Subject: Chillers for our etch tools

We need a water-cooled recirculating chiller beside each of our etch tools, to hold the perfluoropolyether fluid that runs through the tool at a set temperature. We expect to take 40 a year.

The set point must go from −15 to +70 °C and hold within ±0.2 °C. With the fluid at 20 °C it must take out 7 kW. It must warm its own fluid from 20 to 70 °C within 30 minutes. We need 35 l/min at 2.5 bar at the outlet, and at least 25 l kept in reserve. The fluid is costly, weighs 1.7 kg/l, takes about 1 kJ/kg K and doesn't conduct. It must not take up moisture from the room.

The room is clean, at 22 °C and 45 % humidity. The machine may not blow air about or drip condensate on the floor. If its whole reserve leaks out inside, that must stay inside too.

It has to roll through a door 900 mm wide and 2 m high, and stand in 1.5 m from front to back, with handles and connections. Filled, it may weigh 550 kg. Operators stand at the front; services come from the rear.

The services are water at up to 20 °C, 25 l/min and 6 bar; nitrogen in 6.35 mm tube; and a 60 A, 480 V three-phase IEC 60309 outlet, of which each machine may draw 20 A. Water and process hoses need 3/4 NPT ports. Our host talks over RS-232 or Ethernet.

An emergency stop at the front must stop all machinery and heating until somebody resets it. The electrical compartment must not open while the main switch is on.

We can pay up to 45,000 dollars each, with no separate tooling charge.

The designer's answer:

**What the tool asks of the machine**

1. I design for −20 to +80 °C, which leaves margin at both ends. The tank is filled to about 32 l, or 32 × 1.7 = 54 kg, so the fluid stores 54 kJ/K. The load cases are 7 kW of cooling, 0.9 bar of gas in the tank, and a cabinet rolled on its castors.

**Cooling finely with a compressor that runs at one speed**

2. Water at 20 °C can't cool fluid to −15 °C, so there is a refrigerant circuit with a water-cooled condenser. Two cylinders of 50 × 39 at 1750 rpm sweep 0.153 l × 1750 × 60 = 16 m³/h of R-507. The unit is bought whole.

3. Starting and stopping the compressor can't hold ±0.2 °C. At 7 kW the fluid crosses that band in 54 × 0.4 / 7 = 3 s. The compressor therefore runs on, while pulsed solenoid valves admit liquid or hot gas to the evaporator. A third valve injects liquid to cool the suction gas. A 4.5 kW heater in the tank does the warming.

4. A coil in the tank would need 2.1 / (π × 0.0159) = 42 m of 15.9 mm tube for 2.1 m², and would take 8 l of the tank. A brazed plate exchanger of 40 plates, 108 × 522, gives that area outside it. Evaporator and condenser use the same plates, so only their front covers differ.

**A tank that feeds its pump**

5. The tank stands on a table high on the left, with the pump on the deck below. From the pump's inlet to the lower float is 1.06 m, which adds 1.06 × 1.7 × 9.81 = 18 kPa at the inlet. A tank on the deck would give nearly all of that up.

6. A shaft seal would be a path for costly fluid to leak, so the pump has a canned motor. It gives 45 l/min at 3.4 bar. About 5 l/min passes through a by-pass ahead of the flow valve, so that the pump never runs against a shut line.

7. The feed pipe grows 874 × 16×10⁻⁶ × 100 = 1.4 mm from −20 to +80 °C. A bellows of 25 N/mm takes this, so the growth pushes the pump's flange with only 35 N.

8. Nitrogen over the fluid keeps moisture out, and a relief valve opens at 0.9 bar. The tank is 304 sheet, with a 4 mm folded floor and outer wall, and 5 mm ends, lid and inner wall. Two baffles cut the long walls into spans of at most 171 mm. With the fluid's head added to the gas, that gives 0.095 × 171² / (2 × 4²) = 87 MPa. Without them the 470 × 426 wall would see more than 350 MPa, beyond the 205 MPa yield. The ends and the lid, 241 mm wide between walls, see up to about 110 MPa away from their openings; a pressure test must prove the rest.

**Cold surfaces and spilt fluid**

9. Foam is 13 mm on tubes and 19 or 20 mm on wider things. With foam of 0.037 W/m K and 8 W/m² K at its skin, 19 mm over −28 °C gives 22 − 50 × 0.125 / 0.639 = 12 °C. The room's dew point is 9.5 °C. Phenolic pads 15 mm thick keep the tank and exchangers from chilling the frame.

10. The 5 mm deck has a 60 mm rim welded round it, and so becomes a pan of 988 × 714 × 60 = 42 l gross. A lip on the rear panel leads drips from the couplings into it. The leak sensor is optical, because the fluid doesn't conduct.

**A cabinet that opens on every side**

11. A folded sheet body would need its panels for strength. A welded frame of 32 × 32 × 3 tube, 1067 × 762 and 1676 high on its feet, carries everything, so any panel can come off. The panels are 2 mm aluminium. All but the front cover, which is screwed to the electrical enclosure, have 9 mm holes. These let each M5 screw float 2 mm each way, for the scatter of a welded frame.

12. The electrical enclosure is built on the bench and slides in at the front on two runners. A cross pin on the main switch's shaft passes the keyhole in the handle's fixed base only at OFF, and so holds the cover. The emergency stop drops all three contactors through a safety relay, and cuts the 120 V outside the enclosure.

13. The price allows no special tooling. A 20,000 dollar mould would add 500 dollars to each of the first 40 machines. Cast and moulded items are therefore catalogue units, and our own pieces come from tube, sheet and bar, besides two circuit boards.

**Making 40 a year**

- Frame tube: sawn, drilled in a jig, welded and powder coated. Tubes without rivet-nut holes get a 4 mm weld vent.
- Plates, panels and enclosure: laser cut, and bent where needed. Bends have an inside radius of one thickness.
- Tank: laser cut and folded sheet, TIG welded and passivated. Bosses are turned with a spigot that locates them in the wall.
- Pipes: copper for refrigerant and condenser water, 304 for process fluid. Each tube size has one bend radius, so one former serves it.
- Sensor blocks: milled from 45 mm square bar.
- Foam sheets and gaskets: cut from flat stock. Phenolic pads: sawn from strip and drilled.
- Controller and interface boards: etched, then fitted and soldered.
- Bought: compressor, pump, exchangers, certified vessels, valves, heater, instruments, switchgear, castors and feet.

**Order of assembly**

1. Weld and coat the frame with its pan; set rivet nuts, castors and feet.
2. Weld the tank, with its return pipe in before the lid, and lower it through the open top.
3. Bolt down the compressor, and hang the exchangers.
4. Braze the refrigerant and water lines.
5. Weld the process and vent lines. A jig holds the port couplings, whose flanges are welded last. Slide in the pump.
6. Leak test; then fit foam, heater, sensors and coils.
7. Slide in the wired enclosure; fit the controller.
8. Fit the port panel, hoses and cables.
9. Fit the front cover; charge, run and trip every interlock, then close the other panels.

**Check against the brief**

- Range −15 to +70 °C, within ±0.2 °C: to be tested.
- 7 kW at 20 °C: rated 7.9 kW; to be tested. Capacity falls as the fluid gets colder.
- Warm-up in 30 minutes: the fluid alone takes 54 × 50 / 4.5 = 600 s. With the metal, to be tested.
- 35 l/min at 2.5 bar: 40 l/min remains after the by-pass; pressure at the port to be tested.
- 25 l in reserve: met when filled, about 32 l. Only about 11 l of it lies above the lower float.
- Moisture: kept out by the nitrogen blanket; to be tested. Room air can enter while the fill neck is open. Before the clamp is undone, the regulator must be turned down and the tank's pressure let off through the hand valve; nitrogen must then flow gently out through the neck until the cap is back on.
- No air blown about: met; there are no fans.
- No condensate on the floor: missed as designed. The process elbows, hose couplings and drain valve outside the rear panel are bare, and their ports chill the panel round them. Insulation must cover them and that part of the panel before release. How far it must reach has still to be worked out: with air on both sides, 2 mm aluminium carries the cold about √(138 × 0.002 / (2 × 8)) = 0.13 m, and further under foam, so the port flanges may need a phenolic break as well. The mains cord hangs beside the process elbows and must be led clear of the foam. Foam is also thinner where it passes the frame. To be tested.
- Reserve contained inside: to be tested. Of the pan's 42 l, I estimate that about 36 l is left round the equipment, against 32 l in the tank, and the feet must be levelled. A low leak also drains the evaporator's 20 × 0.113 = 2.3 l and the pipes, which leaves hardly any margin: the room left must be measured in the model, and the rim raised if it falls short. The sight tube and rear fittings lie outside it, so a break there would spill on the floor; the tube needs shut-off valves, and the fittings a tray.
- Door: met, 777 mm wide over the screw heads and 1.79 m high with the plug parked on top.
- 1.5 m front to back: met, about 1.35 m with the nitrogen hose coiled.
- 550 kg: I estimate 430 to 480 kg filled; to be weighed. On an uneven floor two castors at opposite corners can carry it all, 480 / 2 = 240 kg each, against 300 kg rated. A load off centre adds to that, so the share of each corner must be worked out, and stronger castors chosen if one could pass 300 kg.
- Water: 10.7 kW warms 25 l/min by 6 K. Performance and 6 bar to be tested.
- Nitrogen, outlet and 3/4 NPT ports: met, with a 6.35 mm push-in fitting, a 60 A IEC 60309 plug and four such ports. All services come in at the rear, and the controls face the front, as asked. The NPT ports come with elbows and hose plugs, which unscrew.
- 20 A: met when running, 3 + 7.5 + 5.4 + 0.7 = 16.6 A. The motors draw more for a moment as they start; whether the 20 A must cover that is a question for the buyer, and if so they need frequency inverters, as even a soft starter lets the compressor draw about 3 × 7.5 = 22.5 A.
- RS-232 and Ethernet: both fitted; to be tested with the host.
- Emergency stop and cover interlock: provided; to be tested on each machine. The switch's supply side stays live until the plug is pulled, so the switch is bought with finger-proof terminals, whose screws lie in 7 mm wells, too narrow for a finger. The plug must be out before anyone works on them.
- 40 a year: suits these processes. Price: not costed; parts and labour must be added up against the 45,000 dollars before release. Standard units, shared exchanger plates and no special tooling serve it.

One more open question and one danger remain. Screwed in, the feet clear the floor by only 10 mm, so a door sill needs a ramp no steeper than 1 in 25; the buyer has yet to be asked whether there is one. The feet reach 190 mm ahead of the axles, where such a ramp has risen 190 / 25 = 8 mm.

Liquid should fill no more than 80% of the 9.5 l receiver, so the refrigerant charge is 0.8 × 9.5 = 7.6 l. A charge of 8.7 l would fill 92% of it and leave the liquid little room to swell. Even at 80%, a pumped-down receiver must not be left shut and warm; its safety valve opens at 31 bar. The charge is enough even with the refrigerant side of both exchangers full, 2 × 20 × 0.113 = 4.5 l, but the sight glass must be seen to run clear. The model still lacks the insulation outside the rear panel.

design.py (build123d, millimetres) builds the pieces and their assembly, and ends with product, the parts list, where each made piece names the folder of its shop programs. Its other words: bodies: what moves as one, the first standing still; joins: how the copies of a body hold; joints: a tree, each at 0 in the pose drawn; loops: pins that close a linkage; springs: their two ends; cables: drawn only; order: each copy with the way it comes from, and how far; show: about six seconds of the product at work; yearly: how many are made in a year; spec: the ratings, loads, sizes and flows of such a product; drives: what moves each axis; tools: tool points with their payload; harnesses: wires and cables with their ends, holds and runs, cut to length; fills: oil, gas, sand, potting or vacuum in a vessel, not drawn. Part 1 of 12:

FILE: design.py
"""Water-cooled recirculating process chiller: 7.9 kW, -20 to +80 C, 480 V three-phase.

The controls face +x, the ports -x. The tank and pump fill the -y half, the refrigerant circuit the +y half.
"""

import math
from collections import namedtuple

from build123d import *


UP, DOWN = Vector(0, 0, 1), Vector(0, 0, -1)
FRONT, REAR = Vector(1, 0, 0), Vector(-1, 0, 0)
RIGHT, LEFT = Vector(0, 1, 0), Vector(0, -1, 0)
ORIGIN = Vector(0, 0, 0)
BOTH = (-1, 1)
LOW = (Align.CENTER, Align.CENTER, Align.MIN)

# ---- Threads and tube stock
Thread = namedtuple("Thread", "d pitch")
M2, M3, M4, M5, M6, M8, M12 = Thread(2, 0.4), Thread(3, 0.5), Thread(4, 0.7), Thread(5, 0.8), Thread(6, 1), Thread(8, 1.25), Thread(12, 1.75)
M14_FINE, M16_FINE, M20_FINE, M22_FINE = Thread(14, 1), Thread(16, 1), Thread(20, 1.5), Thread(22, 1.5)
M27_FINE, M30_FINE, M32_FINE = Thread(27, 1.5), Thread(30, 1.5), Thread(32, 1.5)
NPT_1_4, NPT_1_2, NPT_3_4 = Thread(13.72, 1.411), Thread(21.34, 1.814), Thread(26.67, 1.814)  # ASME B1.20.1 taper, on stock fittings only
G_1_4, G_1 = Thread(13.16, 1.337), Thread(33.25, 2.309)  # ISO 228 parallel, for the ports inside the cabinet
G_3_4, G_1_1_4 = Thread(26.44, 1.814), Thread(41.91, 2.309)  # ISO 228, for union nuts
TAPER_DRILL = {NPT_1_4: 11.1, NPT_1_2: 18.3, NPT_3_4: 23.4}  # ASME B1.20.1
FLARE_1_4 = Thread(11.11, 1.27)  # SAE J513 45 degree flare, 7/16-20
PIPE_SIZES, SEAL_SHOULDER = {G_1_4: "G1/4", G_1: "G1"}, {G_1_4: 18.9, G_1: 39.9}
CLEAR = {M3: 3.4, M4: 4.5, M5: 6, M6: 6.6, M8: 9}
RivetNut = namedtuple("RivetNut", "thread hole head length threaded")
RIVET_M5, RIVET_M8, RIVET_HEAD = RivetNut(M5, 7, 13, 11.9, 5.5), RivetNut(M8, 11, 12, 16.4, 8), 0.6
CLINCH_HOLE, STANDOFF_HOLE, WASHER_T = 6.4, 4.2, 1
STANDOFF_HEAD, STANDOFF_PRESS = 5.4, 0.08  # a self-clinching standoff: its head, and its knurl over the hole
EDGE, LEAD_IN, WELD_PLAY, DRILL_POINT = 0.8, 0.5, 0.2, 118  # chamfers outside and inside turned pieces; a hole over what is welded into it

Stock = namedtuple("Stock", "d wall bend socket")  # bend: centre-line radius; socket: how deep it sits in a fitting
CU_1_4, CU_1_2, CU_5_8, CU_7_8 = Stock(6.35, 0.8, 16, 8), Stock(12.7, 1, 28, 10), Stock(15.88, 1.2, 35, 10), Stock(22.22, 1.6, 45, 15)
SS_1_4, SS_1_2, SS_1 = Stock(6.35, 0.9, 16, 10), Stock(12.7, 1.2, 28, 10), Stock(25.4, 1.6, 52, 15)
CAPILLARY = Stock(2.5, 0.75, 15, 5)
PFA_1_4 = Stock(6.35, 1.2, 35, 12)  # fluoropolymer hose, in push-in fittings
SOCKET_PLAY, GRIP = 0.1, 0.09  # GRIP: how much a collet or a plastic part is closed on what it holds
LAGGING, JACKET, LAGGING_GAP = 13, 19, 20  # foam on tubes, and on all that is wider: at -28 C its skin stays over 11 C in a room of 22 C, whose dew point is 9.5 C

# ---- Frame
LENGTH, WIDTH, HEIGHT = 1067, 762, 1676
TUBE, TUBE_R = 32, 4
TUBE_WALL, WELD_VENT = 3, 4
LEG_Z, BASE_Z = 50, 128  # undersides of the legs and of the base rails
X_OUT, Y_OUT, HALF = LENGTH / 2, WIDTH / 2, TUBE / 2
X_POST, Y_POST, X_IN, Y_IN = X_OUT - HALF, Y_OUT - HALF, X_OUT - TUBE, Y_OUT - TUBE
BASE_RAIL_Z, TOP_RAIL_Z = BASE_Z + HALF, HEIGHT - HALF
KICK_RAIL_Z, FASCIA_RAIL_Z, SEAM_Z = 499, 1488, 738
CAP_T, FOOT_INSERT_T, PLUG_PLAY = 3, 15, 0.3
DECK_Z, DECK_T, DECK_LAP, DECK_RAIL_X = BASE_Z + TUBE, 5, 10, 170
PAN_L, PAN_W, PAN_H, PAN_T = 992, 718, 60, 2  # the rim that makes the deck a pan of 40 l
PAN_DRAIN, LEAK_SENSOR, LEAK_SCREWS, LEAK_FOOT_T, LEAK_H = (-440, -100), (270, 20), 40, 3, 24
FLOOR = DECK_Z + DECK_T
SHELF_Z, SHELF_POST_Y, SHELF_TIE_Y, SHELF_END_Y = 1124, -50, -68, -20  # the table under the tank
STAND_X, STAND_Y, STAND_TOP = -83, 122, 1450  # the upright that carries both exchangers and the mains cord
STAND_TIE_L = STAND_Y - SHELF_TIE_Y - TUBE
TOP_TIE_Y = 77  # the rail that carries the top panel's middle and the signal cables
CABLE_WAYS = {"right": (RIGHT, (90, -190)), "left": (LEFT, (110, -110, -330)), "under": (DOWN, (290, 0, -290))}  # tie mounts along it
ARM_Z, ARM_L, ARM_TIES = 560, 220, {"tip": 130, "root": 10}  # the arm that carries four cables over the compressor to the upright
BAR_L, BAR_W, BAR_T = 290, 50, 6
TAB_W, TAB_L, TAB_T = 30, 24, 5

# ---- Feet and castors
FOOT_D, FOOT_STEM_TOP, FOOT_TURNS = 48, 100, (-20, 7)  # out until the stem just fills its insert, and in to clear the floor
FOOT_BALL, FOOT_BALL_Z = 12, 16
CASTOR_X, CASTOR_Y, CASTOR_TRAIL = 395, 250, 45
WHEEL_D, WHEEL_W, WHEEL_LIFT, BRAKE_TILT = 125, 50, 2, 30
CASTOR_PLATE, CASTOR_BOLTS, CASTOR_PLATE_T, CASTOR_PAD_T = (114, 102), (92, 76), 4, 10
CASTOR_Z = DECK_Z - CASTOR_PAD_T
AXLE_DROP = CASTOR_Z - WHEEL_LIFT - WHEEL_D / 2
CASTORS = {"front left": (1, -1, 60), "front right": (1, 1, 90), "rear left": (-1, -1, 0), "rear right": (-1, 1, 90)}  # corner, and the angle from +x at which the wheel trails

# ---- Panels
PANEL_T, PANEL_R, PANEL_INSET, SCREW_INSET = 2, 3, 9.5, 19
PANEL_HOLE = 9  # under its washer each screw floats 2 each way, for the scatter of the welded frame
SKIN = RIVET_HEAD + PANEL_T  # outer face of a panel over the frame
PANEL_LOW, PANEL_HIGH, PANEL_MID = BASE_Z + PANEL_INSET, HEIGHT - PANEL_INSET, (BASE_Z + HEIGHT) / 2
SCREW_X, SCREW_Y, SCREW_LOW, SCREW_HIGH = X_OUT - SCREW_INSET, Y_OUT - SCREW_INSET, BASE_Z + SCREW_INSET, HEIGHT - SCREW_INSET
CORNER_STEP, SEAM_STEP, SEAM_GAP = 68.5, 8, 0.6
ROW_X = (CORNER_STEP - SCREW_X, 0, SCREW_X - CORNER_STEP)
ROW_Y = (CORNER_STEP - SCREW_Y, 0, SCREW_Y - CORNER_STEP)
REAR_FACE = -X_OUT - SKIN
FRONT_GAP, FRONT_RECESS = 3, 5.5
FRONT_FACE = X_OUT - FRONT_RECESS
KICK_LOW, KICK_HIGH = DECK_Z, KICK_RAIL_Z - HALF
KICK_MID = (KICK_LOW + KICK_HIGH) / 2
KICK_SCREW_INSET, KICK_SCREW_STEP = 12, 78
COVER_LOW, COVER_HIGH = KICK_RAIL_Z + HALF, FASCIA_RAIL_Z - HALF
COVER_MID = (COVER_LOW + COVER_HIGH) / 2
COVER_SCREW_Y, COVER_SCREW_Z = 334, 450.5

# ---- Fascia and front controls, as (y, z)
FASCIA_X, FASCIA_T = X_OUT - 23.5, 4
FASCIA_Z, FASCIA_H = (FASCIA_RAIL_Z + TOP_RAIL_Z) / 2, TOP_RAIL_Z - FASCIA_RAIL_Z - TUBE
SUPPLY_GAUGE, EMO = (-253, FASCIA_Z), (253, FASCIA_Z)
FACE_W, FACE_H, FACE_T, FACE_SCREWS = 332, 138, 3, (318, 111)
FACE_CUTOUT = (296, 120)
SCREEN_W, SCREEN_H, SCREEN_DROP = 119, 90, 3
KEYS = {"start": (100, FASCIA_Z + 38), "stop": (100, FASCIA_Z - 38)}
NOTE_CLIP, NOTE_CLIP_W, NOTE_CLIP_H, NOTE_CLIP_DEEP = (-119, FASCIA_Z + 19), 56, 62, 12
MAIN_SWITCH, RESET = (-192, 1327), (177, 1415)
HANDLE_HOLE, HANDLE_SCREWS, SWITCH_SHAFT, SHAFT_PLAY, SHAFT_IN_HANDLE = 36, 50, 8, 0.3, 20
CROSS_PIN_D, CROSS_PIN_L, CROSS_PIN_Z, KEYHOLE_D, KEYHOLE_T, GUIDE_CONE_L = 3, 20, 2.5, 12, 3, 13  # the cover interlock
GAUGE_D, GAUGE_CASE, GAUGE_DEEP, GAUGE_STUDS, GAUGE_TICKS, GAUGE_SWEEP = 68, 62, 28, 40, 61, 270
DIAL_SCREWS, TANK_GAUGE_ZERO = [(s * 4.5, -16) for s in BOTH], 90  # the tank's gauge also reads vacuum: its pointer rests so far up the scale
BOURDON_R, BOURDON_Z, BOURDON_ARC, MOVEMENT_Z = 21, -20, 250, -13
DEVICE_PLAY = 0.4  # a panel hole over the barrel in it
EMO_TRAVEL, BUTTON_TRAVEL, KEY_BEZEL = 5, 3, 13
BOARD_T, BOARD_R, BOARD_HOLE = 1.6, 2, 3.2
CPU_BOARD, CPU_HOLES, CPU_STANDOFF, CPU_SEAT = (172, 104), (160, 90), 20, 2

# ---- Rear panel, as (y, z)
N2_GAUGE, N2_INLET, N2_REGULATOR = (194, 1608), (294, 1484), (194, 1482)
REMOTE, SERIAL, ETHERNET, CORD = (77, 1588), (77, 1512), (-2, 1512), (77, 1422)
BLEED, VENT, TANK_GAUGE = (-76, 1554), (-215, 1554), (-215, 1441)
WATER_OUT, WATER_IN = (194, 1258), (194, 846)
RETURN, SUPPLY, DRAIN = (0, 1258), (-105, 1085), (-305, 1083)
LEVEL_Y, LEVEL_LOW, LEVEL_HIGH, SIGHT_D = -305, 1183, 1528, 9.53
LEVEL_TUBE_END, LEVEL_ASIDE = 6, 45  # each hose from the tank ends so far behind the panel's face, and steps so far aside on its way
GUARD_W, GUARD_H, GUARD_T, GUARD_END, GUARD_CUTBACK = 20, 14, 1.5, 11, 31
REGULATOR_PORTS, REGULATOR_DEEP, REGULATOR_SEAT, REGULATOR_DIAPHRAGM, REGULATOR_LIFT, REGULATOR_TURNS = 13, 58, -32, -24, 1, 2
REMOTE_SCREWS, SERIAL_SCREWS, SERIAL_CUTOUT = 29, 25, (11, 19.5)
Port = namedtuple("Port", "thread d proud")
PORT_LARGE, PORT_PROCESS, PORT_SMALL, PORT_GAS = Port(NPT_3_4, 35, 30), Port(NPT_3_4, 35, 20), Port(NPT_1_2, 28, 14), Port(NPT_1_4, 19, 44)
PORT_INSIDE, PORT_FLANGE_T, ENGAGE, ENGAGE_SMALL = 30, 5, 14, 10
TAP_PAST, DRILL_PAST, GAS_PORT_INSIDE, GAS_PORT_BORE = 4, 4, 14, 8  # the thread past a fitting's tip, the drill past the thread
PORT_SCREWS, GAS_PORT_SCREWS, PORT_FLANGE = 42, 21, 56
PORT_PLAY, PORT_SCREW_HOLE = 3, 6  # the panel's holes over what the pipework brings to it
PORT_X = -X_OUT - RIVET_HEAD  # the flanges lie against the back of the panel
LIP_Z, LIP_FLANGE, LIP_REACH, LIP_SLOPE, LIP_T, LIP_END_GAP = 790, 22, 50, 30, 1.5, 4  # under every joint at the port panel, and 10 in over the pan's rim
ELBOW_OUT, ELBOW_DOWN, NIPPLE_L, VALVE_L, ADAPTER_L, LEVER_REACH = 42, 29, 76, 66, 56, 104
LEVER_Z, LEVER_T, GRIP_Z = 26.2, 2.4, 40  # over the ball's middle
BALL_D, BALL_BORE, BALL_ROOM, BALL_STEM_D, BALL_SQUARE = 30, 19, 29, 9, 6
WATER_OUT_LEAN, VENT_LEAN = 12, -37  # how far the elbows are screwed past plumb
TAPE_W, TAPE_T, WHEEL_DISC_T, RELEASE_RING_L, RELEASE_SHANK = 6, 0.4, 0.5, 3, 9  # TAPE_W: what shows of the thread tape at each joint
VENT_ELBOW_OUT, HOSE_D, HOSE_BORE, HOSE_START = 20, 19, 12.7, 10
VENT_BARB = 13.3  # stretches the hose by 5 %, so that it holds without a clamp
HOSE_MOUNT_H = 6
HOSE_CLIPS = [(-273, 1343), (-259, 973), (-257, 626), (-272, 280)]
HOSE_END_Z = 160
DRAIN_OUT = 36  # from the port's mouth to the drain valve's stem
DRAIN_STEM_D, DRAIN_SHOULDER, DRAIN_FLATS = 10, 24, 6  # the nut holds the lever on the stem's shoulder, clear of the body, and two flats drive it
LEVER_LOOP_D, LEVER_EYE, LEVER_TWIST, LEVER_HANG = 52, 8.2, 35, 2.7  # the drain's lever hangs in a cable tie; LEVER_HANG: the eye's middle under the loop
CORD_D, CABLE_D, AIR_TUBE_D, FITTING_L = 20, 11, 6.35, 18
COIL_TIE, COIL_WAY, COIL_BUNDLE = Vector(-665, 102, 1474), Vector(11, -16, -5).normalized(), 8  # the nitrogen hose passes its tie three times
COIL_SPANS = [[(-662, 255, 1487), (-684, 173, 1485)],
              [(-636, 40, 1416), (-645, 24, 1355), (-665, 30, 1295), (-712, 68, 1266), (-755, 97, 1329), (-755, 104, 1394), (-722, 112, 1455)],
              [(-656, 46, 1411), (-664, 33, 1357), (-680, 46, 1306), (-695, 78, 1291), (-708, 123, 1307), (-715, 152, 1352), (-715, 160, 1403), (-703, 147, 1447)]]
COIL_TAIL = [(-628, 100, 1430), (-600, 106, 1357), (-585, 112, 1258), (-578, 126, 1190), (-570, 156, 1128)]
PLUG_THREAD = Thread(60, 2)  # the pin carrier screws into the housing
PLUG_AT, PLUG_YAW, CLAMP_YAW = (-12, -78), 25, -35
PLUG_RING_D, PLUG_TAIL_D, PLUG_TAIL, PLUG_SPOUT, PLUG_PIN_D, PLUG_PIN_CIRCLE = 112, 70, 192, 20, 8, 36.5

# ---- Electrical enclosure
BOX_T, BOX_BACK, BOX_LIP, BOX_END_LIP = 1.5, 330, 28, 40
COVER_GASKET_T, COVER_GAP, SPACER_D = 3, 2, 12  # the cover is screwed down on spacers, and squeezes its foam by a third
BOX_HEADROOM, BOX_SIDE_ROOM = 3, 2.6  # it slides in on two runners until it meets two stops, and touches nothing at its sides
BOX_FRONT, BOX_Y, BOX_H = FRONT_FACE - PANEL_T - COVER_GAP, Y_IN - BOX_SIDE_ROOM, COVER_HIGH - COVER_LOW - BOX_HEADROOM
RUNNER_Y, RUNNER_SCREW_X, STAY_Z = 325, 460, 1370
BOX_STOP_L, BOX_STOP_W, BOX_STOP_T, BOX_STOP_SCREW_Y = 84, 40, 5, 310
PLATE_W, PLATE_H, PLATE_T, PLATE_Z, PLATE_POSTS, PLATE_POST_L = 600, 820, 5, 980, (480, 790), 14
PLATE_POST_D, PLATE_POST_SPIGOT = 20, 12
PLATE_X = BOX_BACK + BOX_T + PLATE_POST_L + PLATE_T
RAIL_L, RAIL_H, RAIL_SCREWS = 480, 7.5, (-230, 0, 230)
SWITCH_DEEP = 82  # from the backplate to the front of the disconnect
RAIL_Z = {"fuses": MAIN_SWITCH[1], "starters": 1135, "terminals": 735}
DUCT_W, DUCT_H, DUCT_L, DUCT_Z, RISER_L, RISER_Y, DUCT_SCREW_END = 40, 60, 500, (1235, 1000, 800), 760, 275, 50
FINGER_W, FINGER_PITCH = 11, 20
FUSE_Y, CONTACTOR_Y, OVERLOAD_Y, SAFETY_Y, SUPPLY_24V_Y = (-90, -30, 30, 90), (-190, -90, 10), (-140, -40), 65, 115
RELAY_Y, CONTROL_BREAKER_Y = [160 + 7 * k for k in range(4)], 210
TERMINAL_PITCH, TERMINAL_H, LOW_GLAND_Z = 10.4, 47.7, 545
LOAD_Y = {"Pump": -195, "Compressor": -150, "Heater": -100}  # each load's gland, and the middle of its four terminals
POWER_TERMINAL_Y = [y + TERMINAL_PITCH * (k - 1.5) for y in LOAD_Y.values() for k in range(3)]
GLAND_PITCH, SIGNAL_PITCH, SIGNAL_D = 35, 6.4, 5.7
FIELD_Y = {**{name: -55 + GLAND_PITCH * k for k, name in enumerate(("Injection valve", "Liquid valve", "Hot gas valve", "Overtemperature", "Low pressure", "High pressure"))},
           "Crankcase heater": -233}
SIGNAL_TERMINAL_Y = [y + s * SIGNAL_PITCH / 2 for y in FIELD_Y.values() for s in BOTH]
EARTHED, EARTH_ASIDE = ("Injection valve", "Liquid valve", "Hot gas valve", "Crankcase heater"), SIGNAL_PITCH + TERMINAL_PITCH / 2  # each 120 V load has an earth terminal beside its pair
EARTH_TERMINAL_Y = [y + TERMINAL_PITCH * 1.5 for y in LOAD_Y.values()] + [FIELD_Y[name] + EARTH_ASIDE for name in EARTHED]
SENSOR_Y = {"Leak sensor": 155, "Supply probe": 220, "Supply pressure": 285, "Discharge sensor": 320}  # their glands stand clear of the compressor's head bolts
SCREENED = (*SENSOR_Y, "Level switch", "Flowmeter", "Return probe", "Controller")
SIGNAL_GLANDS = {**{name: (y, LOW_GLAND_Z) for name, y in {**FIELD_Y, **SENSOR_Y}.items()},
                 **{name: (212.5 + GLAND_PITCH * k, CORD[1] + 28) for k, name in enumerate(("Level switch", "Flowmeter", "Return probe"))},
                 **{name: (195 + GLAND_PITCH * k, CORD[1]) for k, name in enumerate(("Remote", "Controller", "Emergency stop", "Frame earth"))}}
GLAND_CABLES = {"Signal gland": [name for name in SIGNAL_GLANDS if name not in SCREENED], "Screen gland": SCREENED}
Device = namedtuple("Device", "width height depth nose shoulder poles")
DEVICES = {"Disconnect switch": Device(54, 92, SWITCH_DEEP - RAIL_H, 46, 56, 3), "Fuse holder": Device(53.4, 85, 68, 45, 44, 3), "Contactor": Device(45, 85, 97, 51, 68, 3),
           "Overload relay": Device(45, 78, 88, 46, 62, 3), "Safety relay": Device(22.5, 100, 115, 80, 95, 4), "Power supply": Device(40, 125, 113, 106, 100, 4),
           "Interface relay": Device(6.2, 90, 75, 40, 55, 1), "Power terminal": Device(10.2, TERMINAL_H, 42, 30, 31.5, 1), "Signal terminal": Device(6.2, TERMINAL_H, 42, 33.4, 31.5, 1),
           "Control breaker": Device(17.5, 85, 68, 45, 44, 1), "End clamp": Device(9.5, 50, 28, 20, 18, 1)}
END_CLAMP_Y = [MAIN_SWITCH[0] + s * (DEVICES["Disconnect switch"].width + DEVICES["End clamp"].width) / 2 for s in BOTH]
BOX_STUD = (430, 161)  # under the roof, as (x, y)
GAUGE_LINE_Z = (1000, 1200, 1400)  # where the supply gauge's line is tied to the back wall
COVER_STUD, FRAME_STUD, STUD_L, STUD_FLANGE, EARTH_FLANGE_D, LUG_T = (90, 1380), (325, 1545), 12, 1, 14, 1
STRAP_SPAN, STRAP_L, STRAP_HIGH, STRAP_LOW = 60, 180, 1400, 370  # each panel's earth strap: from stud to stud, its length, and its height
SENSOR_CABLE_MOUNT = (60, 640)  # on the back wall, for the supply's two sensor cables
FUSE_D, FUSE_L, FUSE_CAP, FUSE_Z = 10.3, 38.1, 9.5, 60  # class CC
CORE_W, CORE_H, CORE_STACK, CORE_LIMB, CORE_FOOT_T = 114, 96, 56, 38, 3  # the transformer's EI laminations
IO_BOARD, IO_HOLES, IO_AT, IO_STANDOFF = (280, 100), (268, 88), (110, 900), 16
SSR_AT, SSR_HOLES = [(-190, 900), (-110, 900)], 47.6
TRANSFORMER_AT, TRANSFORMER_HOLES = (190, 648), (96, 84)
EARTH_BAR_AT, EARTH_BAR_HOLES = (172, 1358), 96
LOAD_GLANDS = [(y, LOW_GLAND_Z) for y in LOAD_Y.values()]

TANK_X, TANK_Y, TANK_L, TANK_W, TANK_H = -60, -200, 480, 250, 430
TANK_T, TANK_END_T, TANK_FOOT_W, TANK_FOOT_T, TANK_PAD_T, FOAM, FOAM_SLIT = 4, 5, 40, 5, 15, 20, 0.5
TANK_Z = SHELF_Z + HALF + TANK_PAD_T + TANK_FOOT_T
TANK_REAR, TANK_TOP, TANK_SIDE = TANK_X - TANK_L / 2, TANK_Z + TANK_H + TANK_END_T, TANK_Y + TANK_W / 2
TANK_FEET_X = [TANK_X + s * (TANK_L - TANK_FOOT_W) / 2 for s in BOTH]
TANK_BOLT_SPAN = 2 * (Y_POST + TANK_Y)
TANK_FOOT_L, TANK_PAD_HOLE, TANK_BOLTS = TANK_BOLT_SPAN + 28, RIVET_M8.head + 1, [(0, s * TANK_BOLT_SPAN / 2) for s in BOTH]
BAFFLE_X, BAFFLE_Y, BAFFLE_HOLE, BAFFLE_CORNER = [TANK_X + s * 62 for s in BOTH], TANK_Y - (TANK_END_T - TANK_T) / 2, 70, 35
BOSS_L, BOSS_WALL, BOSS_STEP = 26, 5, 2
NECK, NECK_D, NECK_BORE, NECK_TOP = (82, TANK_Y), 50.8, 47.6, 1711
FERRULE_D, FERRULE_RIM, FERRULE_SLOPE, FERRULE_L = 64, 2.85, 20, 28.6
FERRULE_BACK = FERRULE_RIM + (FERRULE_D - NECK_D) / 2 * math.tan(math.radians(FERRULE_SLOPE))
NECK_L = NECK_TOP - FERRULE_L - TANK_TOP + TANK_END_T
BEAD_R, GROOVE_D, FILL_GASKET_T, FILL_GAP = 28.25, 2.5, 1.8, 1.5  # the gasket's bead, its groove, and its thickness before and after the clamp squeezes it
JAW_GAP, JAW_HINGE, JAW_PIVOT, JAW_PIN_D, JAW_LUG_H, WING_NUT_Y, EYE_BOLT_L = 3, (-46, 0), (47, -9), 5, 16, 12, 43  # the fill clamp
HEATER, HEATER_D, HEATER_BORE, HEATER_PCD, HEATER_BOLTS = (78, 1262), 180, 128, 158, 8  # as (x, z)
HEATER_RING_T, FLANGE_T = 22, 12
FLANGE_GASKET_T, FLANGE_GAP = 2, 1.5  # the bolts squeeze each gasket by a quarter
TANK_GAS = (-230, 1560)  # as (x, z)
LEVEL_SWITCH = (TANK_X, TANK_Y)
TANK_INLET, TANK_BLEED, TANK_TAP = (-140, 1260), (-120, BLEED[1]), (TANK_GAUGE[0], 1510)  # as (y, z)
TANK_DRAIN_X, TANK_OUTLET_X = -225, -200
RETURN_PIPE_L, RETURN_PILOT, RETURN_PIPE_PLAY, BREAKER_W, BREAKER_H = 310, 4, 4.6, 70, 25
LUG_W, LUG_EYE, LUG_EYE_Z, LUG_X = 44, 20, 33, [TANK_X + s * 215 for s in BOTH]

# ---- Pump, compressor, vessels and exchangers
PUMP_AXIS, PUMP_OFFSET, PUMP_NOSE, PUMP_TOP, IMPELLER_D = 110, 55, 60, 250, 110
PUMP = Vector(-20, SUPPLY[0] - PUMP_OFFSET, FLOOR)
PUMP_FEET, FOOT_T = [(x, s * 75) for x in (80, 280) for s in BOTH], 12
PIPE_FLANGE_D, PIPE_FLANGE_PCD, PIPE_FLANGE_H, PIPE_HUB_D = 90, 68, 20, 34
MOUNT_D, MOUNT_H = 40, 30
COMPRESSOR, COMPRESSOR_FEET = Vector(140, 220, FLOOR + MOUNT_H), (224, 224)  # its head and every head bolt lift out behind the enclosure
CRANK_Z, THROW, ROD_L, PISTON_D, CYLINDERS_X = 110, 19.5, 90, 50, (68, 138)
MOTOR_END, CRANK_END, END_COVER_T, MOTOR_FLANGE, CASE_FLANGE, CASE_BORE, MOTOR_PCD, CASE_PCD = -166, 178, 12, 216, 190, 148, 192, 170
HEAD_L, HEAD_W, HEAD_H, VALVE_PLATE_T, REED_T, REED_W, VALVE_PORT, VALVE_PORT_Y, GALLERY_D, GALLERY_Y = 150, 110, 54, 10, 0.5, 16, 12, 13, 18, -36
ECCENTRIC_D, WRIST_PIN_D, RING_Z, RING_H, RUNNING_PLAY = 72, 15, (13, 19), 2, 0.1
THRUST_D, THRUST_L, THRUST_Z, SHRINK = 56, 8, (40.2, 157.8), 0.03  # loose collars, pressed on once the rods or the rotor are on the shaft
TERMINAL_BOX, TERMINAL_BOX_AT = (120, 110, 36), Vector(-80, 0, 214)
SUCTION_TAP, DISCHARGE_TAP, OIL_HEATER = Vector(-200, 40, 90), Vector(-HEAD_L / 2, 20, 27), Vector(88, -78, 55)
Motor = namedtuple("Motor", "d bore rotor shaft start length overhang")  # start: where the core begins along the shaft
COMPRESSOR_MOTOR, PUMP_MOTOR, END_RING = Motor(168, 91, 90, 32, -140, 110, 24), Motor(136, 72, 69, 20, 116, 122, 26), 10
CAN_START, CAN_END, CAN_T, PUMP_BEARING_D, PUMP_BEARING_L, PUMP_SPIGOT, PUMP_BOX = 74, 280, 0.5, 34, 30, 128, Vector(0, 124, 185)
PUMP_FIN_D, SHIELD_T, SHIELD_PCD, PUMP_BOX_DEEP, PUMP_LID_T, PUMP_LID_SCREWS, TERMINAL_SCREWS = 164, 14, 150, 38, 4, 80, 56
PUMP_DRAIN = Vector(0, -57, -26)  # the lowest point of the process loop, over the pan
SUCTION_VALVE, DISCHARGE_VALVE, SERVICE_REACH = Vector(-222, 0, 160), Vector(103, 87, 276), 30
RECEIVER, RECEIVER_H, RECEIVER_FOOT_TURN, RECEIVER_PORTS = Vector(-390, 244, FLOOR), 525, 45, 40
HX_PAD_L, HX_PAD_T, HX_PAD_HOLE = 90, 15, 8.5  # the accumulator stands on two of the exchangers' pads
ACCUMULATOR, ACCUMULATOR_H, ACCUMULATOR_FOOT_TURN, ACCUMULATOR_PORTS = Vector(-275, 122, FLOOR + HX_PAD_T), 335, 90, 35
VESSEL_FOOT, VESSEL_FOOT_T, VESSEL_BOLTS, KING_VALVE_RISE = (222, 50, 20), 6, 198, 30
Vessel = namedtuple("Vessel", "d wall top")
RECEIVER_SHELL, ACCUMULATOR_SHELL = Vessel(168, 4, RECEIVER_H - 6), Vessel(127, 3.2, ACCUMULATOR_H - 2)
CROWN, KNUCKLE, HEAD_CUFF = 0.9, 0.17, 12  # a 2:1 dished head: its radii as shares of the bore, and its straight rim
SKIRT_L, SKIRT_D, SKIRT_WALL, SKIRT_WELD, SKIRT_DRAIN, NOZZLE_L, NOZZLE_WALL = 11, 76.2, 3, 2, 20, 25, 3
RELIEF_BOSS_D, RELIEF_BOSS_TOP, RELIEF_BOSS_BORE = 22, 8, 8
DIP_TUBE, DIP_MITRE, DIP_L = Stock(12.7, 1.2, 28, 10), 30, RECEIVER_H - NOZZLE_L - 30
U_TUBE, U_TUBE_TURN, U_TUBE_LOW, U_TUBE_MOUTH, OIL_BLEED, SIPHON_BREAK = Stock(22.22, 1.6, 35, 15), 150, 38, 290, 1.5, 3
DIFFUSER_L, DIFFUSER_DEPTH, DIFFUSER_WINDOW, DIFFUSER_WINDOW_AT = 65, 56, 18, 45
HX_W, HX_L, HX_CORNER, HX_PORTS, HX_STUDS = 108, 522, 26.5, (50, 466), (60, 320)
HX_PLATES, HX_PLATE_T, HX_GAP, HX_SKIRT, HX_COVER_T = 40, 0.4, 2, 8, 4  # 39 channels, 2.1 m2
HX_PITCH = HX_GAP + HX_PLATE_T
HX_T, HX_FLARE = HX_PLATES * HX_PITCH + 2 * HX_COVER_T, math.asin(HX_PLATE_T / HX_PITCH)  # at this flare each skirt beds in the one before
CHEVRON_PITCH, CHEVRON_CREST, CHEVRON_SWEEP = 12, 2, 30  # they run on round the ports, so that no flat stands unbraced
HX_HOLE, HX_LAND, HX_STUB, HX_STUB_D, HX_STUD_L, HX_STUD_HOLE = 24, 34, 21, 34, 35, 10
EVAPORATOR_PORTS = {"return": SS_1, "tank feed": SS_1, "suction": CU_7_8, "feed": CU_5_8}
CONDENSER_PORTS = {"water out": CU_7_8, "water in": CU_7_8, "hot gas": CU_5_8, "condensate": CU_5_8}
HX_X, HX_Z = STAND_X - HALF - BAR_T - HX_PAD_T, RETURN[1] - HX_PORTS[1] / 2
HX_MOUTH, HX_HIGH, HX_LOW = HX_X - HX_T - HX_STUB, RETURN[1], RETURN[1] - HX_PORTS[1]
EVAPORATOR_Y, CONDENSER_Y = RETURN[0] + HX_PORTS[0] / 2, WATER_OUT[0] + HX_PORTS[0] / 2
COLD_Y, HOT_Y = RETURN[0] + HX_PORTS[0], WATER_OUT[0] + HX_PORTS[0]  # refrigerant sides of the evaporator and the condenser

# ---- Valves and fittings in the lines
REACH, TEE_REACH, DRIER_REACH, RELIEF_REACH = 30, 12, 75, 22  # from the middle of a fitting to the bottom of its sockets
METER_REACH, BLOCK_REACH, GLOBE_REACH, WATER_VALVE_REACH, BLOCK_W, BLOCK_TAP = 34, 20, 42, 25, 45, 17
STRAINER_REACH, STRAINER_LEG_L, STRAINER_THREAD_L, BASKET_D, BASKET_START, BASKET_L, BASKET_SLOTS = 30, 68, 10, 20, 12, 52, 30
BONNET_SEAT, BONNET_TOP, PACKING_D, PACKING_L, GLOBE_WHEEL_Z, GLOBE_SQUARE = 40, 72, 18, 14, 96, 8
LINK_L, PROCESS_LINK_L, VENT_LINK_L = 50, 70, 40
PipeUnion = namedtuple("PipeUnion", "stock thread flats face collar engage length")  # flat-faced, so that what lies between two of them comes out sideways
METER_UNION, RELIEF_UNION = PipeUnion(SS_1, G_1_1_4, 48, 38, 3, 10, 43), PipeUnion(SS_1_2, G_3_4, 30, 23.5, 2.5, 8, 38)
BELLOWS_REACH, BELLOWS_D, BELLOWS_WALL, BELLOWS_FOLDS = 50, 38, 0.4, 12
FEED_BELLOWS = Vector(TANK_OUTLET_X, PUMP.Y, TANK_Z - BOSS_L + SS_1.socket - PROCESS_LINK_L - BELLOWS_REACH)
GLOBE_STEM, GLOBE_LIFT, BLEED_LIFT = Thread(12, 2), 8, 3.75
VALVE_SEAT, PLUNGER_D, PLUNGER_LIFT, NEEDLE_LIFT, WATER_LIFT, POPPET_LIFT, FLOAT_H, FLOAT_LIFT = 1, 12, 1.5, 1.5, 5, 3, 28, 8
# The solenoids act directly: at 15 bar the largest seat holds its plunger with 19 N, against a pull of 45 N.
# The seats meter the two by-passes: 0.04 kg/s of hot gas, 0.016 kg/s of injected liquid.
LIQUID_ORIFICE, HOT_GAS_ORIFICE, INJECTION_ORIFICE = 4, 3.5, 0.9
Spring = namedtuple("Spring", "d wire way moving fixed")  # moving, fixed: where its ends lie along way
PLUNGER_SPRING, SUPERHEAT_SPRING = Spring(5, 0.5, FRONT, 33, 48), Spring(10, 1.4, REAR, 5, 22)
RANGE_SPRING, POPPET_SPRING = Spring(30, 4.5, FRONT, 37, 76), Spring(12, 0.8, UP, -7, 12)
SETTING_SPRING, RETURN_SPRING = Spring(14, 1.6, DOWN, -8, 21), Spring(5, 0.5, DOWN, 35, 44)
DRIER_D, DRIER_L, DRIER_WALL, DRIER_CORE_L = 76, 130, 1.5, 80
FEED_TEE = Vector(-370, COLD_Y, HX_LOW)
EXPANSION_VALVE = FEED_TEE + DOWN * (TEE_REACH + LINK_L + REACH)
LIQUID_SOLENOID = EXPANSION_VALVE + DOWN * (LINK_L + 2 * REACH)
LIQUID_TEE = LIQUID_SOLENOID + DOWN * (REACH + LINK_L + TEE_REACH)
SIGHT_GLASS = LIQUID_TEE + DOWN * (TEE_REACH + LINK_L + REACH)
KING_VALVE = RECEIVER + Vector(-RECEIVER_PORTS, 0, RECEIVER_H + KING_VALVE_RISE)
DRIER, LIQUID_TRAP_Z = Vector(KING_VALVE.X, 112, 450), 235
SUCTION_TEE = Vector(ACCUMULATOR.X - ACCUMULATOR_PORTS, ACCUMULATOR.Y, 680)
INJECTION_VALVE = Vector(FEED_TEE.X, -5, (LIQUID_TEE.Z + SUCTION_TEE.Z) / 2)
SOLENOID_BASE, VALVE_SCREWS, VALVE_TAP = 16, (-12, 12), 9  # two M4 holes in the base of the injection valve
VALVE_BASE, BRACKET_W, BRACKET_T, BRACKET_LAP, BRACKET_OVER, BRACKET_HOLE = INJECTION_VALVE + FRONT * SOLENOID_BASE, 50, 5, 24, 14, 5
CLIP_Z, CLIP_W, CLIP_T, CLIP_REACH = (755, 950, 1145), 10, 1.5, 9  # the water valve's capillary is clipped to the rear right post
HOT_TEE = Vector(-300, COMPRESSOR.Y + DISCHARGE_VALVE.Y, 1020)
BYPASS_VALVE = Vector(-450, 180, HOT_TEE.Z)
KNEE_Z = 1120  # where the risers turn toward their ports
BULB_Z, BULB_D, BULB_L, THERMISTOR_X, THERMISTOR_D, THERMISTOR_L, STREET_TEE = 920, 12, 60, -115, 6, 36, 22
BULB_WRAP = (SUCTION_TEE.Z - 40 - BULB_Z, 64)  # the foam round the tee and, well upstream of it, the bulb; from the bulb's middle
BULB_WRAP_W, BULB_WRAP_OUT = 52, 22
TUBE_WRAP, FITTING_WRAP = (((foam, Mode.ADD), (0, Mode.SUBTRACT)) for foam in (LAGGING, JACKET))  # the outside of the foam, then the room in it
TAP_ROOM, PLUG_ROOM = 23, 8.5  # in the foam: round a fitting's hexagon, and over a plug
POWER_HEAD_TOP, BELLOWS_CUP_END, GAUGE_PORT, CAPILLARY_SEAT = 43, 62, 22, 1  # where the capillaries leave their valves, and how far beyond that they end
WATER_LINK_END = PORT_X + PORT_INSIDE - CU_7_8.socket + LINK_L
STRAINER, WATER_VALVE = Vector(WATER_LINK_END + STRAINER_REACH, *WATER_IN), Vector(WATER_LINK_END + WATER_VALVE_REACH, *WATER_OUT)
RETURN_REACH, RETURN_PORT_SPAN = 32.5, 44  # the by-pass joins that far downstream of the probe
RETURN_BLOCK = Vector(HX_MOUTH + SS_1.socket - PROCESS_LINK_L - RETURN_REACH, *RETURN)
BLOCK_TAPS, RETURN_TAPS = [(FRONT, 0), (RIGHT, 0)], [(FRONT, -RETURN_PORT_SPAN / 2), (REAR, RETURN_PORT_SPAN / 2)]  # in a block: the way that each port looks, and its place along the flow
RETURN_PROBE, BYPASS_RETURN = (RETURN_BLOCK + FRONT * along + UP * way.X * BLOCK_W / 2 for way, along in RETURN_TAPS)
FLOWMETER = RETURN_BLOCK + REAR * (RETURN_REACH + METER_UNION.length + METER_REACH)
TRAP_START = Vector(HX_MOUTH + SS_1.socket, RETURN[0], HX_LOW)
TRAP_BLOCK = TRAP_START + REAR * (PROCESS_LINK_L + BLOCK_REACH)  # its lower plug drains the evaporator
PUMP_INLET, PUMP_OUTLET = PUMP + Vector(-PUMP_NOSE, 0, PUMP_AXIS), PUMP + Vector(0, PUMP_OFFSET, PUMP_TOP)
FLANGE_SEAT = FLANGE_GAP + PIPE_FLANGE_H - SS_1.socket  # from the pump's face to the end of the tube in its flange
RISER_START = PUMP_OUTLET + UP * FLANGE_SEAT
BYPASS_BLOCK = RISER_START + UP * (PROCESS_LINK_L + BLOCK_REACH)  # ahead of every valve: 5 l/min leave here for the evaporator, even with the tool shut off
GLOBE_VALVE, SUPPLY_BLOCK = (BYPASS_BLOCK + UP * k * (BLOCK_REACH + PROCESS_LINK_L + GLOBE_REACH) for k in (1, 2))
VENT_TEE = Vector(PORT_X + PORT_INSIDE - SS_1_2.socket + VENT_LINK_L + TEE_REACH, *VENT)
RELIEF_VALVE = VENT_TEE + FRONT * (TEE_REACH + RELIEF_UNION.length + RELIEF_REACH)
BLEED_VALVE, BLEED_REACH = Vector(VENT_TEE.X, *BLEED), 18
BLEED_STEM_L = BLEED_VALVE.X - REAR_FACE + 34
ABSORBER_REACH, ABSORBER_D = 114, 25
SUCTION_ABSORBER_REACH, SUCTION_ABSORBER_D, SUCTION_LINK_L = 122, 32, 34
LIMITER_REACH, LIMITER_D, LIMITER_TOP, LIMITER_BORE, LIMITER_SEAT, LIMITER_LIFT, LIMITER_SPRING = 32, 36, 96, 16, -13, 4, Spring(20, 2.5, UP, 43, 90)  # the crankcase pressure regulator
ACCUMULATOR_OUTLET, SUCTION_END = ACCUMULATOR + Vector(ACCUMULATOR_PORTS, 0, ACCUMULATOR_H), COMPRESSOR + SUCTION_VALVE + UP * SERVICE_REACH
LIMITER, SUCTION_ABSORBER = ACCUMULATOR_OUTLET + UP * (SUCTION_LINK_L + LIMITER_REACH), SUCTION_END + UP * (SUCTION_LINK_L + SUCTION_ABSORBER_REACH)
DISCHARGE_START = COMPRESSOR + DISCHARGE_VALVE + REAR * SERVICE_REACH
ABSORBER = DISCHARGE_START + REAR * (LINK_L + ABSORBER_REACH)
PIPE_CLAMP, PIPE_CLAMP_HALF, PIPE_CLAMP_GAP, CLAMP_COVER_T, CLAMP_SCREW_L = (42, 30), 16.5, 0.6, 3, 45  # DIN 3015-1, group 2, with cover plate
PIPE_CLAMP_SCREWS, CLAMP_PLATE_L, CLAMP_PLATE_T, CLAMP_POST_OVER = [(s * 13, 0) for s in BOTH], 48, 10, 25

PIPE_HOLDS = {"Discharge": (Vector(-200, ABSORBER.Y, ABSORBER.Z), UP), "Liquid": (Vector(FEED_TEE.X, COLD_Y, FLOOR + STAND_TIE_L - CLAMP_POST_OVER), FRONT)}  # the clamp's middle, and the way its screws stand apart


# ---- Patterns and routes

def grid(across, along, middle=(0, 0)):
    return [(middle[0] + i * across / 2, middle[1] + j * along / 2) for i in BOTH for j in BOTH]


def ring(d, count, start=0):
    return [(d / 2 * math.cos(a), d / 2 * math.sin(a)) for a in (math.radians(start + 360 * k / count) for k in range(count))]


def spread(first, last, count):
    return [first + (last - first) * k / (count - 1) for k in range(count)]


def border(row, edge, low, high, count):
    """Screws round a panel: a row at low and at high, and count up each edge."""
    return [(u, v) for u in row for v in (low, high)] + [(s * edge, v) for s in BOTH for v in spread(low + CORNER_STEP, high - CORNER_STEP, count)]


def lean(degrees):
    """Downward, swung toward +y."""
    return DOWN * math.cos(math.radians(degrees)) + RIGHT * math.sin(math.radians(degrees))


def route(start, *moves):
    """The corners of a tube: each move is a point, or names the coordinates that change."""
    points = [Vector(start)]
    for move in moves:
        last = points[-1]
        points.append(Vector(move.get("x", last.X), move.get("y", last.Y), move.get("z", last.Z)) if isinstance(move, dict) else Vector(move))
    return points


def jog(start, end, straight):
    """A run toward the rear that steps aside between two straight ends."""
    return route(start, start + REAR * straight, end + FRONT * straight, end)


def in_exchanger(stock, y, z):
    return Vector(HX_MOUTH + stock.socket, y, z)


def in_port(stock, spot):
    return Vector(PORT_X + PORT_INSIDE - stock.socket, *spot)


def in_tank_end(stock, spot):
    return Vector(TANK_REAR - BOSS_L + stock.socket, *spot)


def in_tank_floor(stock, x, y):
    return Vector(x, y, TANK_Z - BOSS_L + stock.socket)


SIDE_SCREWS = border(ROW_X, SCREW_X, SCREW_LOW, SCREW_HIGH, 4)
TOP_SCREWS = border(ROW_X, SCREW_X, -SCREW_Y, SCREW_Y, 3)
PORT_PANEL_SCREWS = border(ROW_Y, SCREW_Y, SEAM_Z + SEAM_STEP, SCREW_HIGH, 3)
REAR_PANEL_SCREWS = border(ROW_Y, SCREW_Y, SCREW_LOW, SEAM_Z - SEAM_STEP, 2)
COVER_SCREWS = [(i * COVER_SCREW_Y, COVER_MID + j * COVER_SCREW_Z) for i in (-1, 0, 1) for j in (-1, 0, 1) if i or j]
TABS = ([(Vector(0, s * (Y_IN - KICK_SCREW_STEP), z), way) for z, way in ((KICK_LOW, UP), (KICK_HIGH, DOWN)) for s in BOTH]
        + [(Vector(0, s * Y_IN, z), LEFT * s) for s in BOTH for z in (KICK_LOW + KICK_SCREW_STEP, KICK_HIGH - KICK_SCREW_STEP)])  # root, and the way it points
KICK_SCREWS = [tuple(root + way * KICK_SCREW_INSET)[1:] for root, way in TABS]
RUNNER_SCREWS, BOX_STOP_SCREWS = [Vector(RUNNER_SCREW_X, s * RUNNER_Y, COVER_LOW) for s in BOTH], [(s * BOX_STOP_SCREW_Y, STAY_Z) for s in BOTH]
CLIP_NUTS = [(Vector(-X_IN, Y_POST, z), FRONT) for z in CLIP_Z]
FRAME_NUTS = {  # point on the frame, and the way that face looks
    RIVET_M5: ([(Vector(x, s * Y_OUT, z), RIGHT * s) for s in BOTH for x, z in SIDE_SCREWS] + [(Vector(x, y, HEIGHT), UP) for x, y in TOP_SCREWS]
               + [(Vector(-X_OUT, y, z), REAR) for y, z in PORT_PANEL_SCREWS + REAR_PANEL_SCREWS] + CLIP_NUTS),
    RIVET_M8: [(Vector(x, TANK_Y + s * TANK_BOLT_SPAN / 2, SHELF_Z + HALF), UP) for x in TANK_FEET_X for s in BOTH],
}
PLUG_PINS, PIPE_BOLTS, HEATER_HOLES = ring(PLUG_PIN_CIRCLE, 4), ring(PIPE_FLANGE_PCD, 4, 45), ring(HEATER_PCD, HEATER_BOLTS, 180 / HEATER_BOLTS)
MOUNT_SPOTS = grid(*COMPRESSOR_FEET, tuple(COMPRESSOR))
PUMP_SPOTS = [(PUMP.X + x, PUMP.Y + y) for x, y in PUMP_FEET]
RECEIVER_SPOTS = [(RECEIVER.X + x, RECEIVER.Y + y) for x, y in ring(VESSEL_BOLTS, 2, RECEIVER_FOOT_TURN)]
ACCUMULATOR_SPOTS = [(ACCUMULATOR.X + x, ACCUMULATOR.Y + y) for x, y in ring(VESSEL_BOLTS, 2, ACCUMULATOR_FOOT_TURN)]
LEAK_SPOTS = [(LEAK_SENSOR[0] + s * LEAK_SCREWS / 2, LEAK_SENSOR[1]) for s in BOTH]
RAIL_SPOTS = [(y, z) for z in RAIL_Z.values() for y in RAIL_SCREWS]
DUCT_SPOTS = [(s * (DUCT_L / 2 - DUCT_SCREW_END), z) for z in DUCT_Z for s in BOTH] + grid(2 * RISER_Y, RISER_L - 2 * DUCT_SCREW_END, (0, PLATE_Z))
SSR_SPOTS = [(y, z + s * SSR_HOLES / 2) for y, z in SSR_AT for s in BOTH]
EARTH_WAYS, EARTH_WAY_H = spread(-33, 33, 7), 14
EARTH_BAR_SPOTS = [(EARTH_BAR_AT[0] + s * EARTH_BAR_HOLES / 2, EARTH_BAR_AT[1]) for s in BOTH]
Strap = namedtuple("Strap", "frame_stud frame_way panel_stud panel_way out")  # out: the way that it leaves both studs
STRAPS = {
    "port panel": Strap((-X_POST, Y_IN, STRAP_HIGH), LEFT, (PORT_X, Y_IN - STRAP_SPAN, STRAP_HIGH), FRONT, DOWN),
    "lower front panel": Strap((X_POST - 4, -Y_IN, STRAP_LOW), RIGHT, (FRONT_FACE - PANEL_T, STRAP_SPAN - Y_IN, STRAP_LOW), REAR, DOWN),
    "lower rear panel": Strap((-X_POST, -Y_IN, STRAP_LOW), RIGHT, (PORT_X, STRAP_SPAN - Y_IN, STRAP_LOW), FRONT, DOWN),
    **{f"{side} panel": Strap((-X_IN, s * Y_POST, STRAP_HIGH), FRONT, (STRAP_SPAN - X_IN, s * (Y_OUT + RIVET_HEAD), STRAP_HIGH), LEFT * s, DOWN) for side, s in zip(("left", "right"), BOTH)},
    "top panel": Strap((STRAP_SPAN - X_IN, Y_IN, TOP_RAIL_Z), LEFT, (STRAP_SPAN - X_IN, Y_IN - STRAP_SPAN, HEIGHT + RIVET_HEAD), DOWN, FRONT),
}
LEVEL_TAPS = [(LEVEL_Y, LEVEL_LOW), (LEVEL_Y, LEVEL_HIGH)]
LEVEL_BOSSES = [(y + LEVEL_ASIDE, z) for y, z in LEVEL_TAPS]
ACCUMULATOR_PADS = ring(VESSEL_BOLTS - HX_STUDS[0], 2, ACCUMULATOR_FOOT_TURN)
END_BOSSES = {SS_1: [TANK_INLET], SS_1_2: [VENT, TANK_BLEED], G_1_4: LEVEL_BOSSES, SS_1_4: [TANK_TAP]}
FLOOR_BOSSES = {SS_1: (TANK_OUTLET_X, PUMP.Y), SS_1_2: (TANK_DRAIN_X, DRAIN[0])}
CPU_SCREWS, IO_SCREWS = grid(*CPU_HOLES), grid(*IO_HOLES) + [(0, s * IO_HOLES[1] / 2) for s in BOTH]
IO_SPOTS = [(IO_AT[0] + u, IO_AT[1] + v) for u, v in IO_SCREWS]

# The boards' connectors, J1 onward: the middle of the pins on the board, the angle, and the net of each pin
Plug = namedtuple("Plug", "kind at angle nets")
RELAY_NETS, PROBE_WIRES, PLUG_INSET = ("INJECTION", "LIQUID", "HOT_GAS", "ALARM"), ("FORCE", "SENSE", "SENSE_BACK", "FORCE_BACK"), 8
IO_PLUGS = {name: Plug("MC", (u, edge * (IO_BOARD[1] / 2 - PLUG_INSET)), 90 + 90 * edge, nets) for name, u, edge, nets in (
    ("Power", -88, 1, ("+24V", "GND")),
    ("Contactors", -62, 1, ("PUMP", "COMPRESSOR", "HEATER")),
    ("Relays", -26, 1, tuple(net for relay in RELAY_NETS for net in ("V24", relay))),
    ("Safety relay", 20, 1, ("V24", "TRIPPED")),
    ("Remote", 44, 1, ("V24", "REMOTE")),
    ("Link", 80, 1, ("LINK_24V", "GND", "RS485_A", "RS485_B")),
    ("Heater relays", -84, -1, ("V24", "HEAT", "V24", "HEAT")),
    ("Level switch", -52, -1, ("V24", "LOW", "EMPTY")),
    ("Flowmeter", -22, -1, ("V24", "GND", "FLOW")),
    ("Supply probe", 38, -1, tuple(f"SUPPLY_{wire}" for wire in PROBE_WIRES)),
    ("Return probe", 78, -1, tuple(f"RETURN_{wire}" for wire in PROBE_WIRES)),
    ("Supply pressure", 58, -1, ("V24", "PRESSURE")),
    ("Discharge sensor", 16, -1, ("DISCHARGE", "GND")),
    ("Trips", -114, 1, tuple(f"{load.upper()}_PERMIT" for load in LOAD_Y)),
    ("Leak sensor", 106, -1, ("V24", "GND", "DRY")))}
CPU_PLUGS = {
    "Link": Plug("MCV", (-32, -42), 180, ("+24V", "GND", "RS485_A", "RS485_B")),
    "Screen": Plug("XH", (74, -22), 90, ("+5V", "GND", "SCREEN_TX", "SCREEN_RX")),
    "Start key": Plug("XH", (-74, 28), 90, ("START", "GND", "V24", "START_LAMP")),
    "Stop key": Plug("XH", (-74, -28), 90, ("STOP", "GND", "V24", "STOP_LAMP")),
    "Serial": Plug("XH", (-42, 42), 0, ("TXD", "RXD", "GND")),
    "Ethernet": Plug("RJ45", (-74.5, 0), 270, {1: "TX_P", 2: "TX_N", 3: "RX_P", 4: "TX_TAP", 5: "RX_TAP", 6: "RX_N", 8: "SHIELD", "SH": "SHIELD",
                                               9: "LINK_LAMP", 10: "LINK_LED", 11: "BUSY_LED", 12: "BUSY_LAMP"}),
}
JACK_PEG, JACK_PEGS = 3.25, [(CPU_PLUGS["Ethernet"].at[0] - 2, s * 5.7) for s in BOTH]

Run = namedtuple("Run", "stock points")
# The runs of tube
DISCHARGE_LINE = Run(CU_5_8, route(ABSORBER + REAR * ABSORBER_REACH, dict(x=HOT_TEE.X), HOT_TEE + DOWN * TEE_REACH))
CONDENSER_FEED = Run(CU_5_8, route(HOT_TEE + UP * TEE_REACH, dict(z=KNEE_Z), dict(y=HOT_Y, z=HX_HIGH), in_exchanger(CU_5_8, HOT_Y, HX_HIGH)))
CONDENSATE_LINE = Run(CU_5_8, route(in_exchanger(CU_5_8, HOT_Y, HX_LOW), dict(x=RECEIVER.X + RECEIVER_PORTS), dict(z=FLOOR + RECEIVER_H)))
LIQUID_LINE = Run(CU_1_2, route(KING_VALVE + LEFT * REACH, dict(y=DRIER.Y), DRIER + UP * DRIER_REACH))
LIQUID_LOOP = Run(CU_1_2, route(DRIER + DOWN * DRIER_REACH, dict(z=LIQUID_TRAP_Z), dict(x=FEED_TEE.X, y=COLD_Y), SIGHT_GLASS + DOWN * REACH))
EVAPORATOR_FEED = Run(CU_5_8, route(FEED_TEE + FRONT * TEE_REACH, in_exchanger(CU_5_8, COLD_Y, HX_LOW)))
SUCTION_LINE = Run(CU_7_8, route(in_exchanger(CU_7_8, COLD_Y, HX_HIGH), dict(x=SUCTION_TEE.X), dict(y=SUCTION_TEE.Y, z=KNEE_Z), SUCTION_TEE + UP * TEE_REACH))
SUCTION_DROP = Run(CU_7_8, route(SUCTION_TEE + DOWN * TEE_REACH, dict(z=ACCUMULATOR.Z + ACCUMULATOR_H)))
SUCTION_LOOP = Run(CU_7_8, route(LIMITER + RIGHT * LIMITER_REACH, dict(y=SUCTION_END.Y), dict(z=725), dict(x=SUCTION_END.X), SUCTION_ABSORBER + UP * SUCTION_ABSORBER_REACH))
BYPASS_INLET = Run(CU_1_2, route(HOT_TEE + REAR * TEE_REACH, dict(x=BYPASS_VALVE.X), BYPASS_VALVE + RIGHT * REACH))
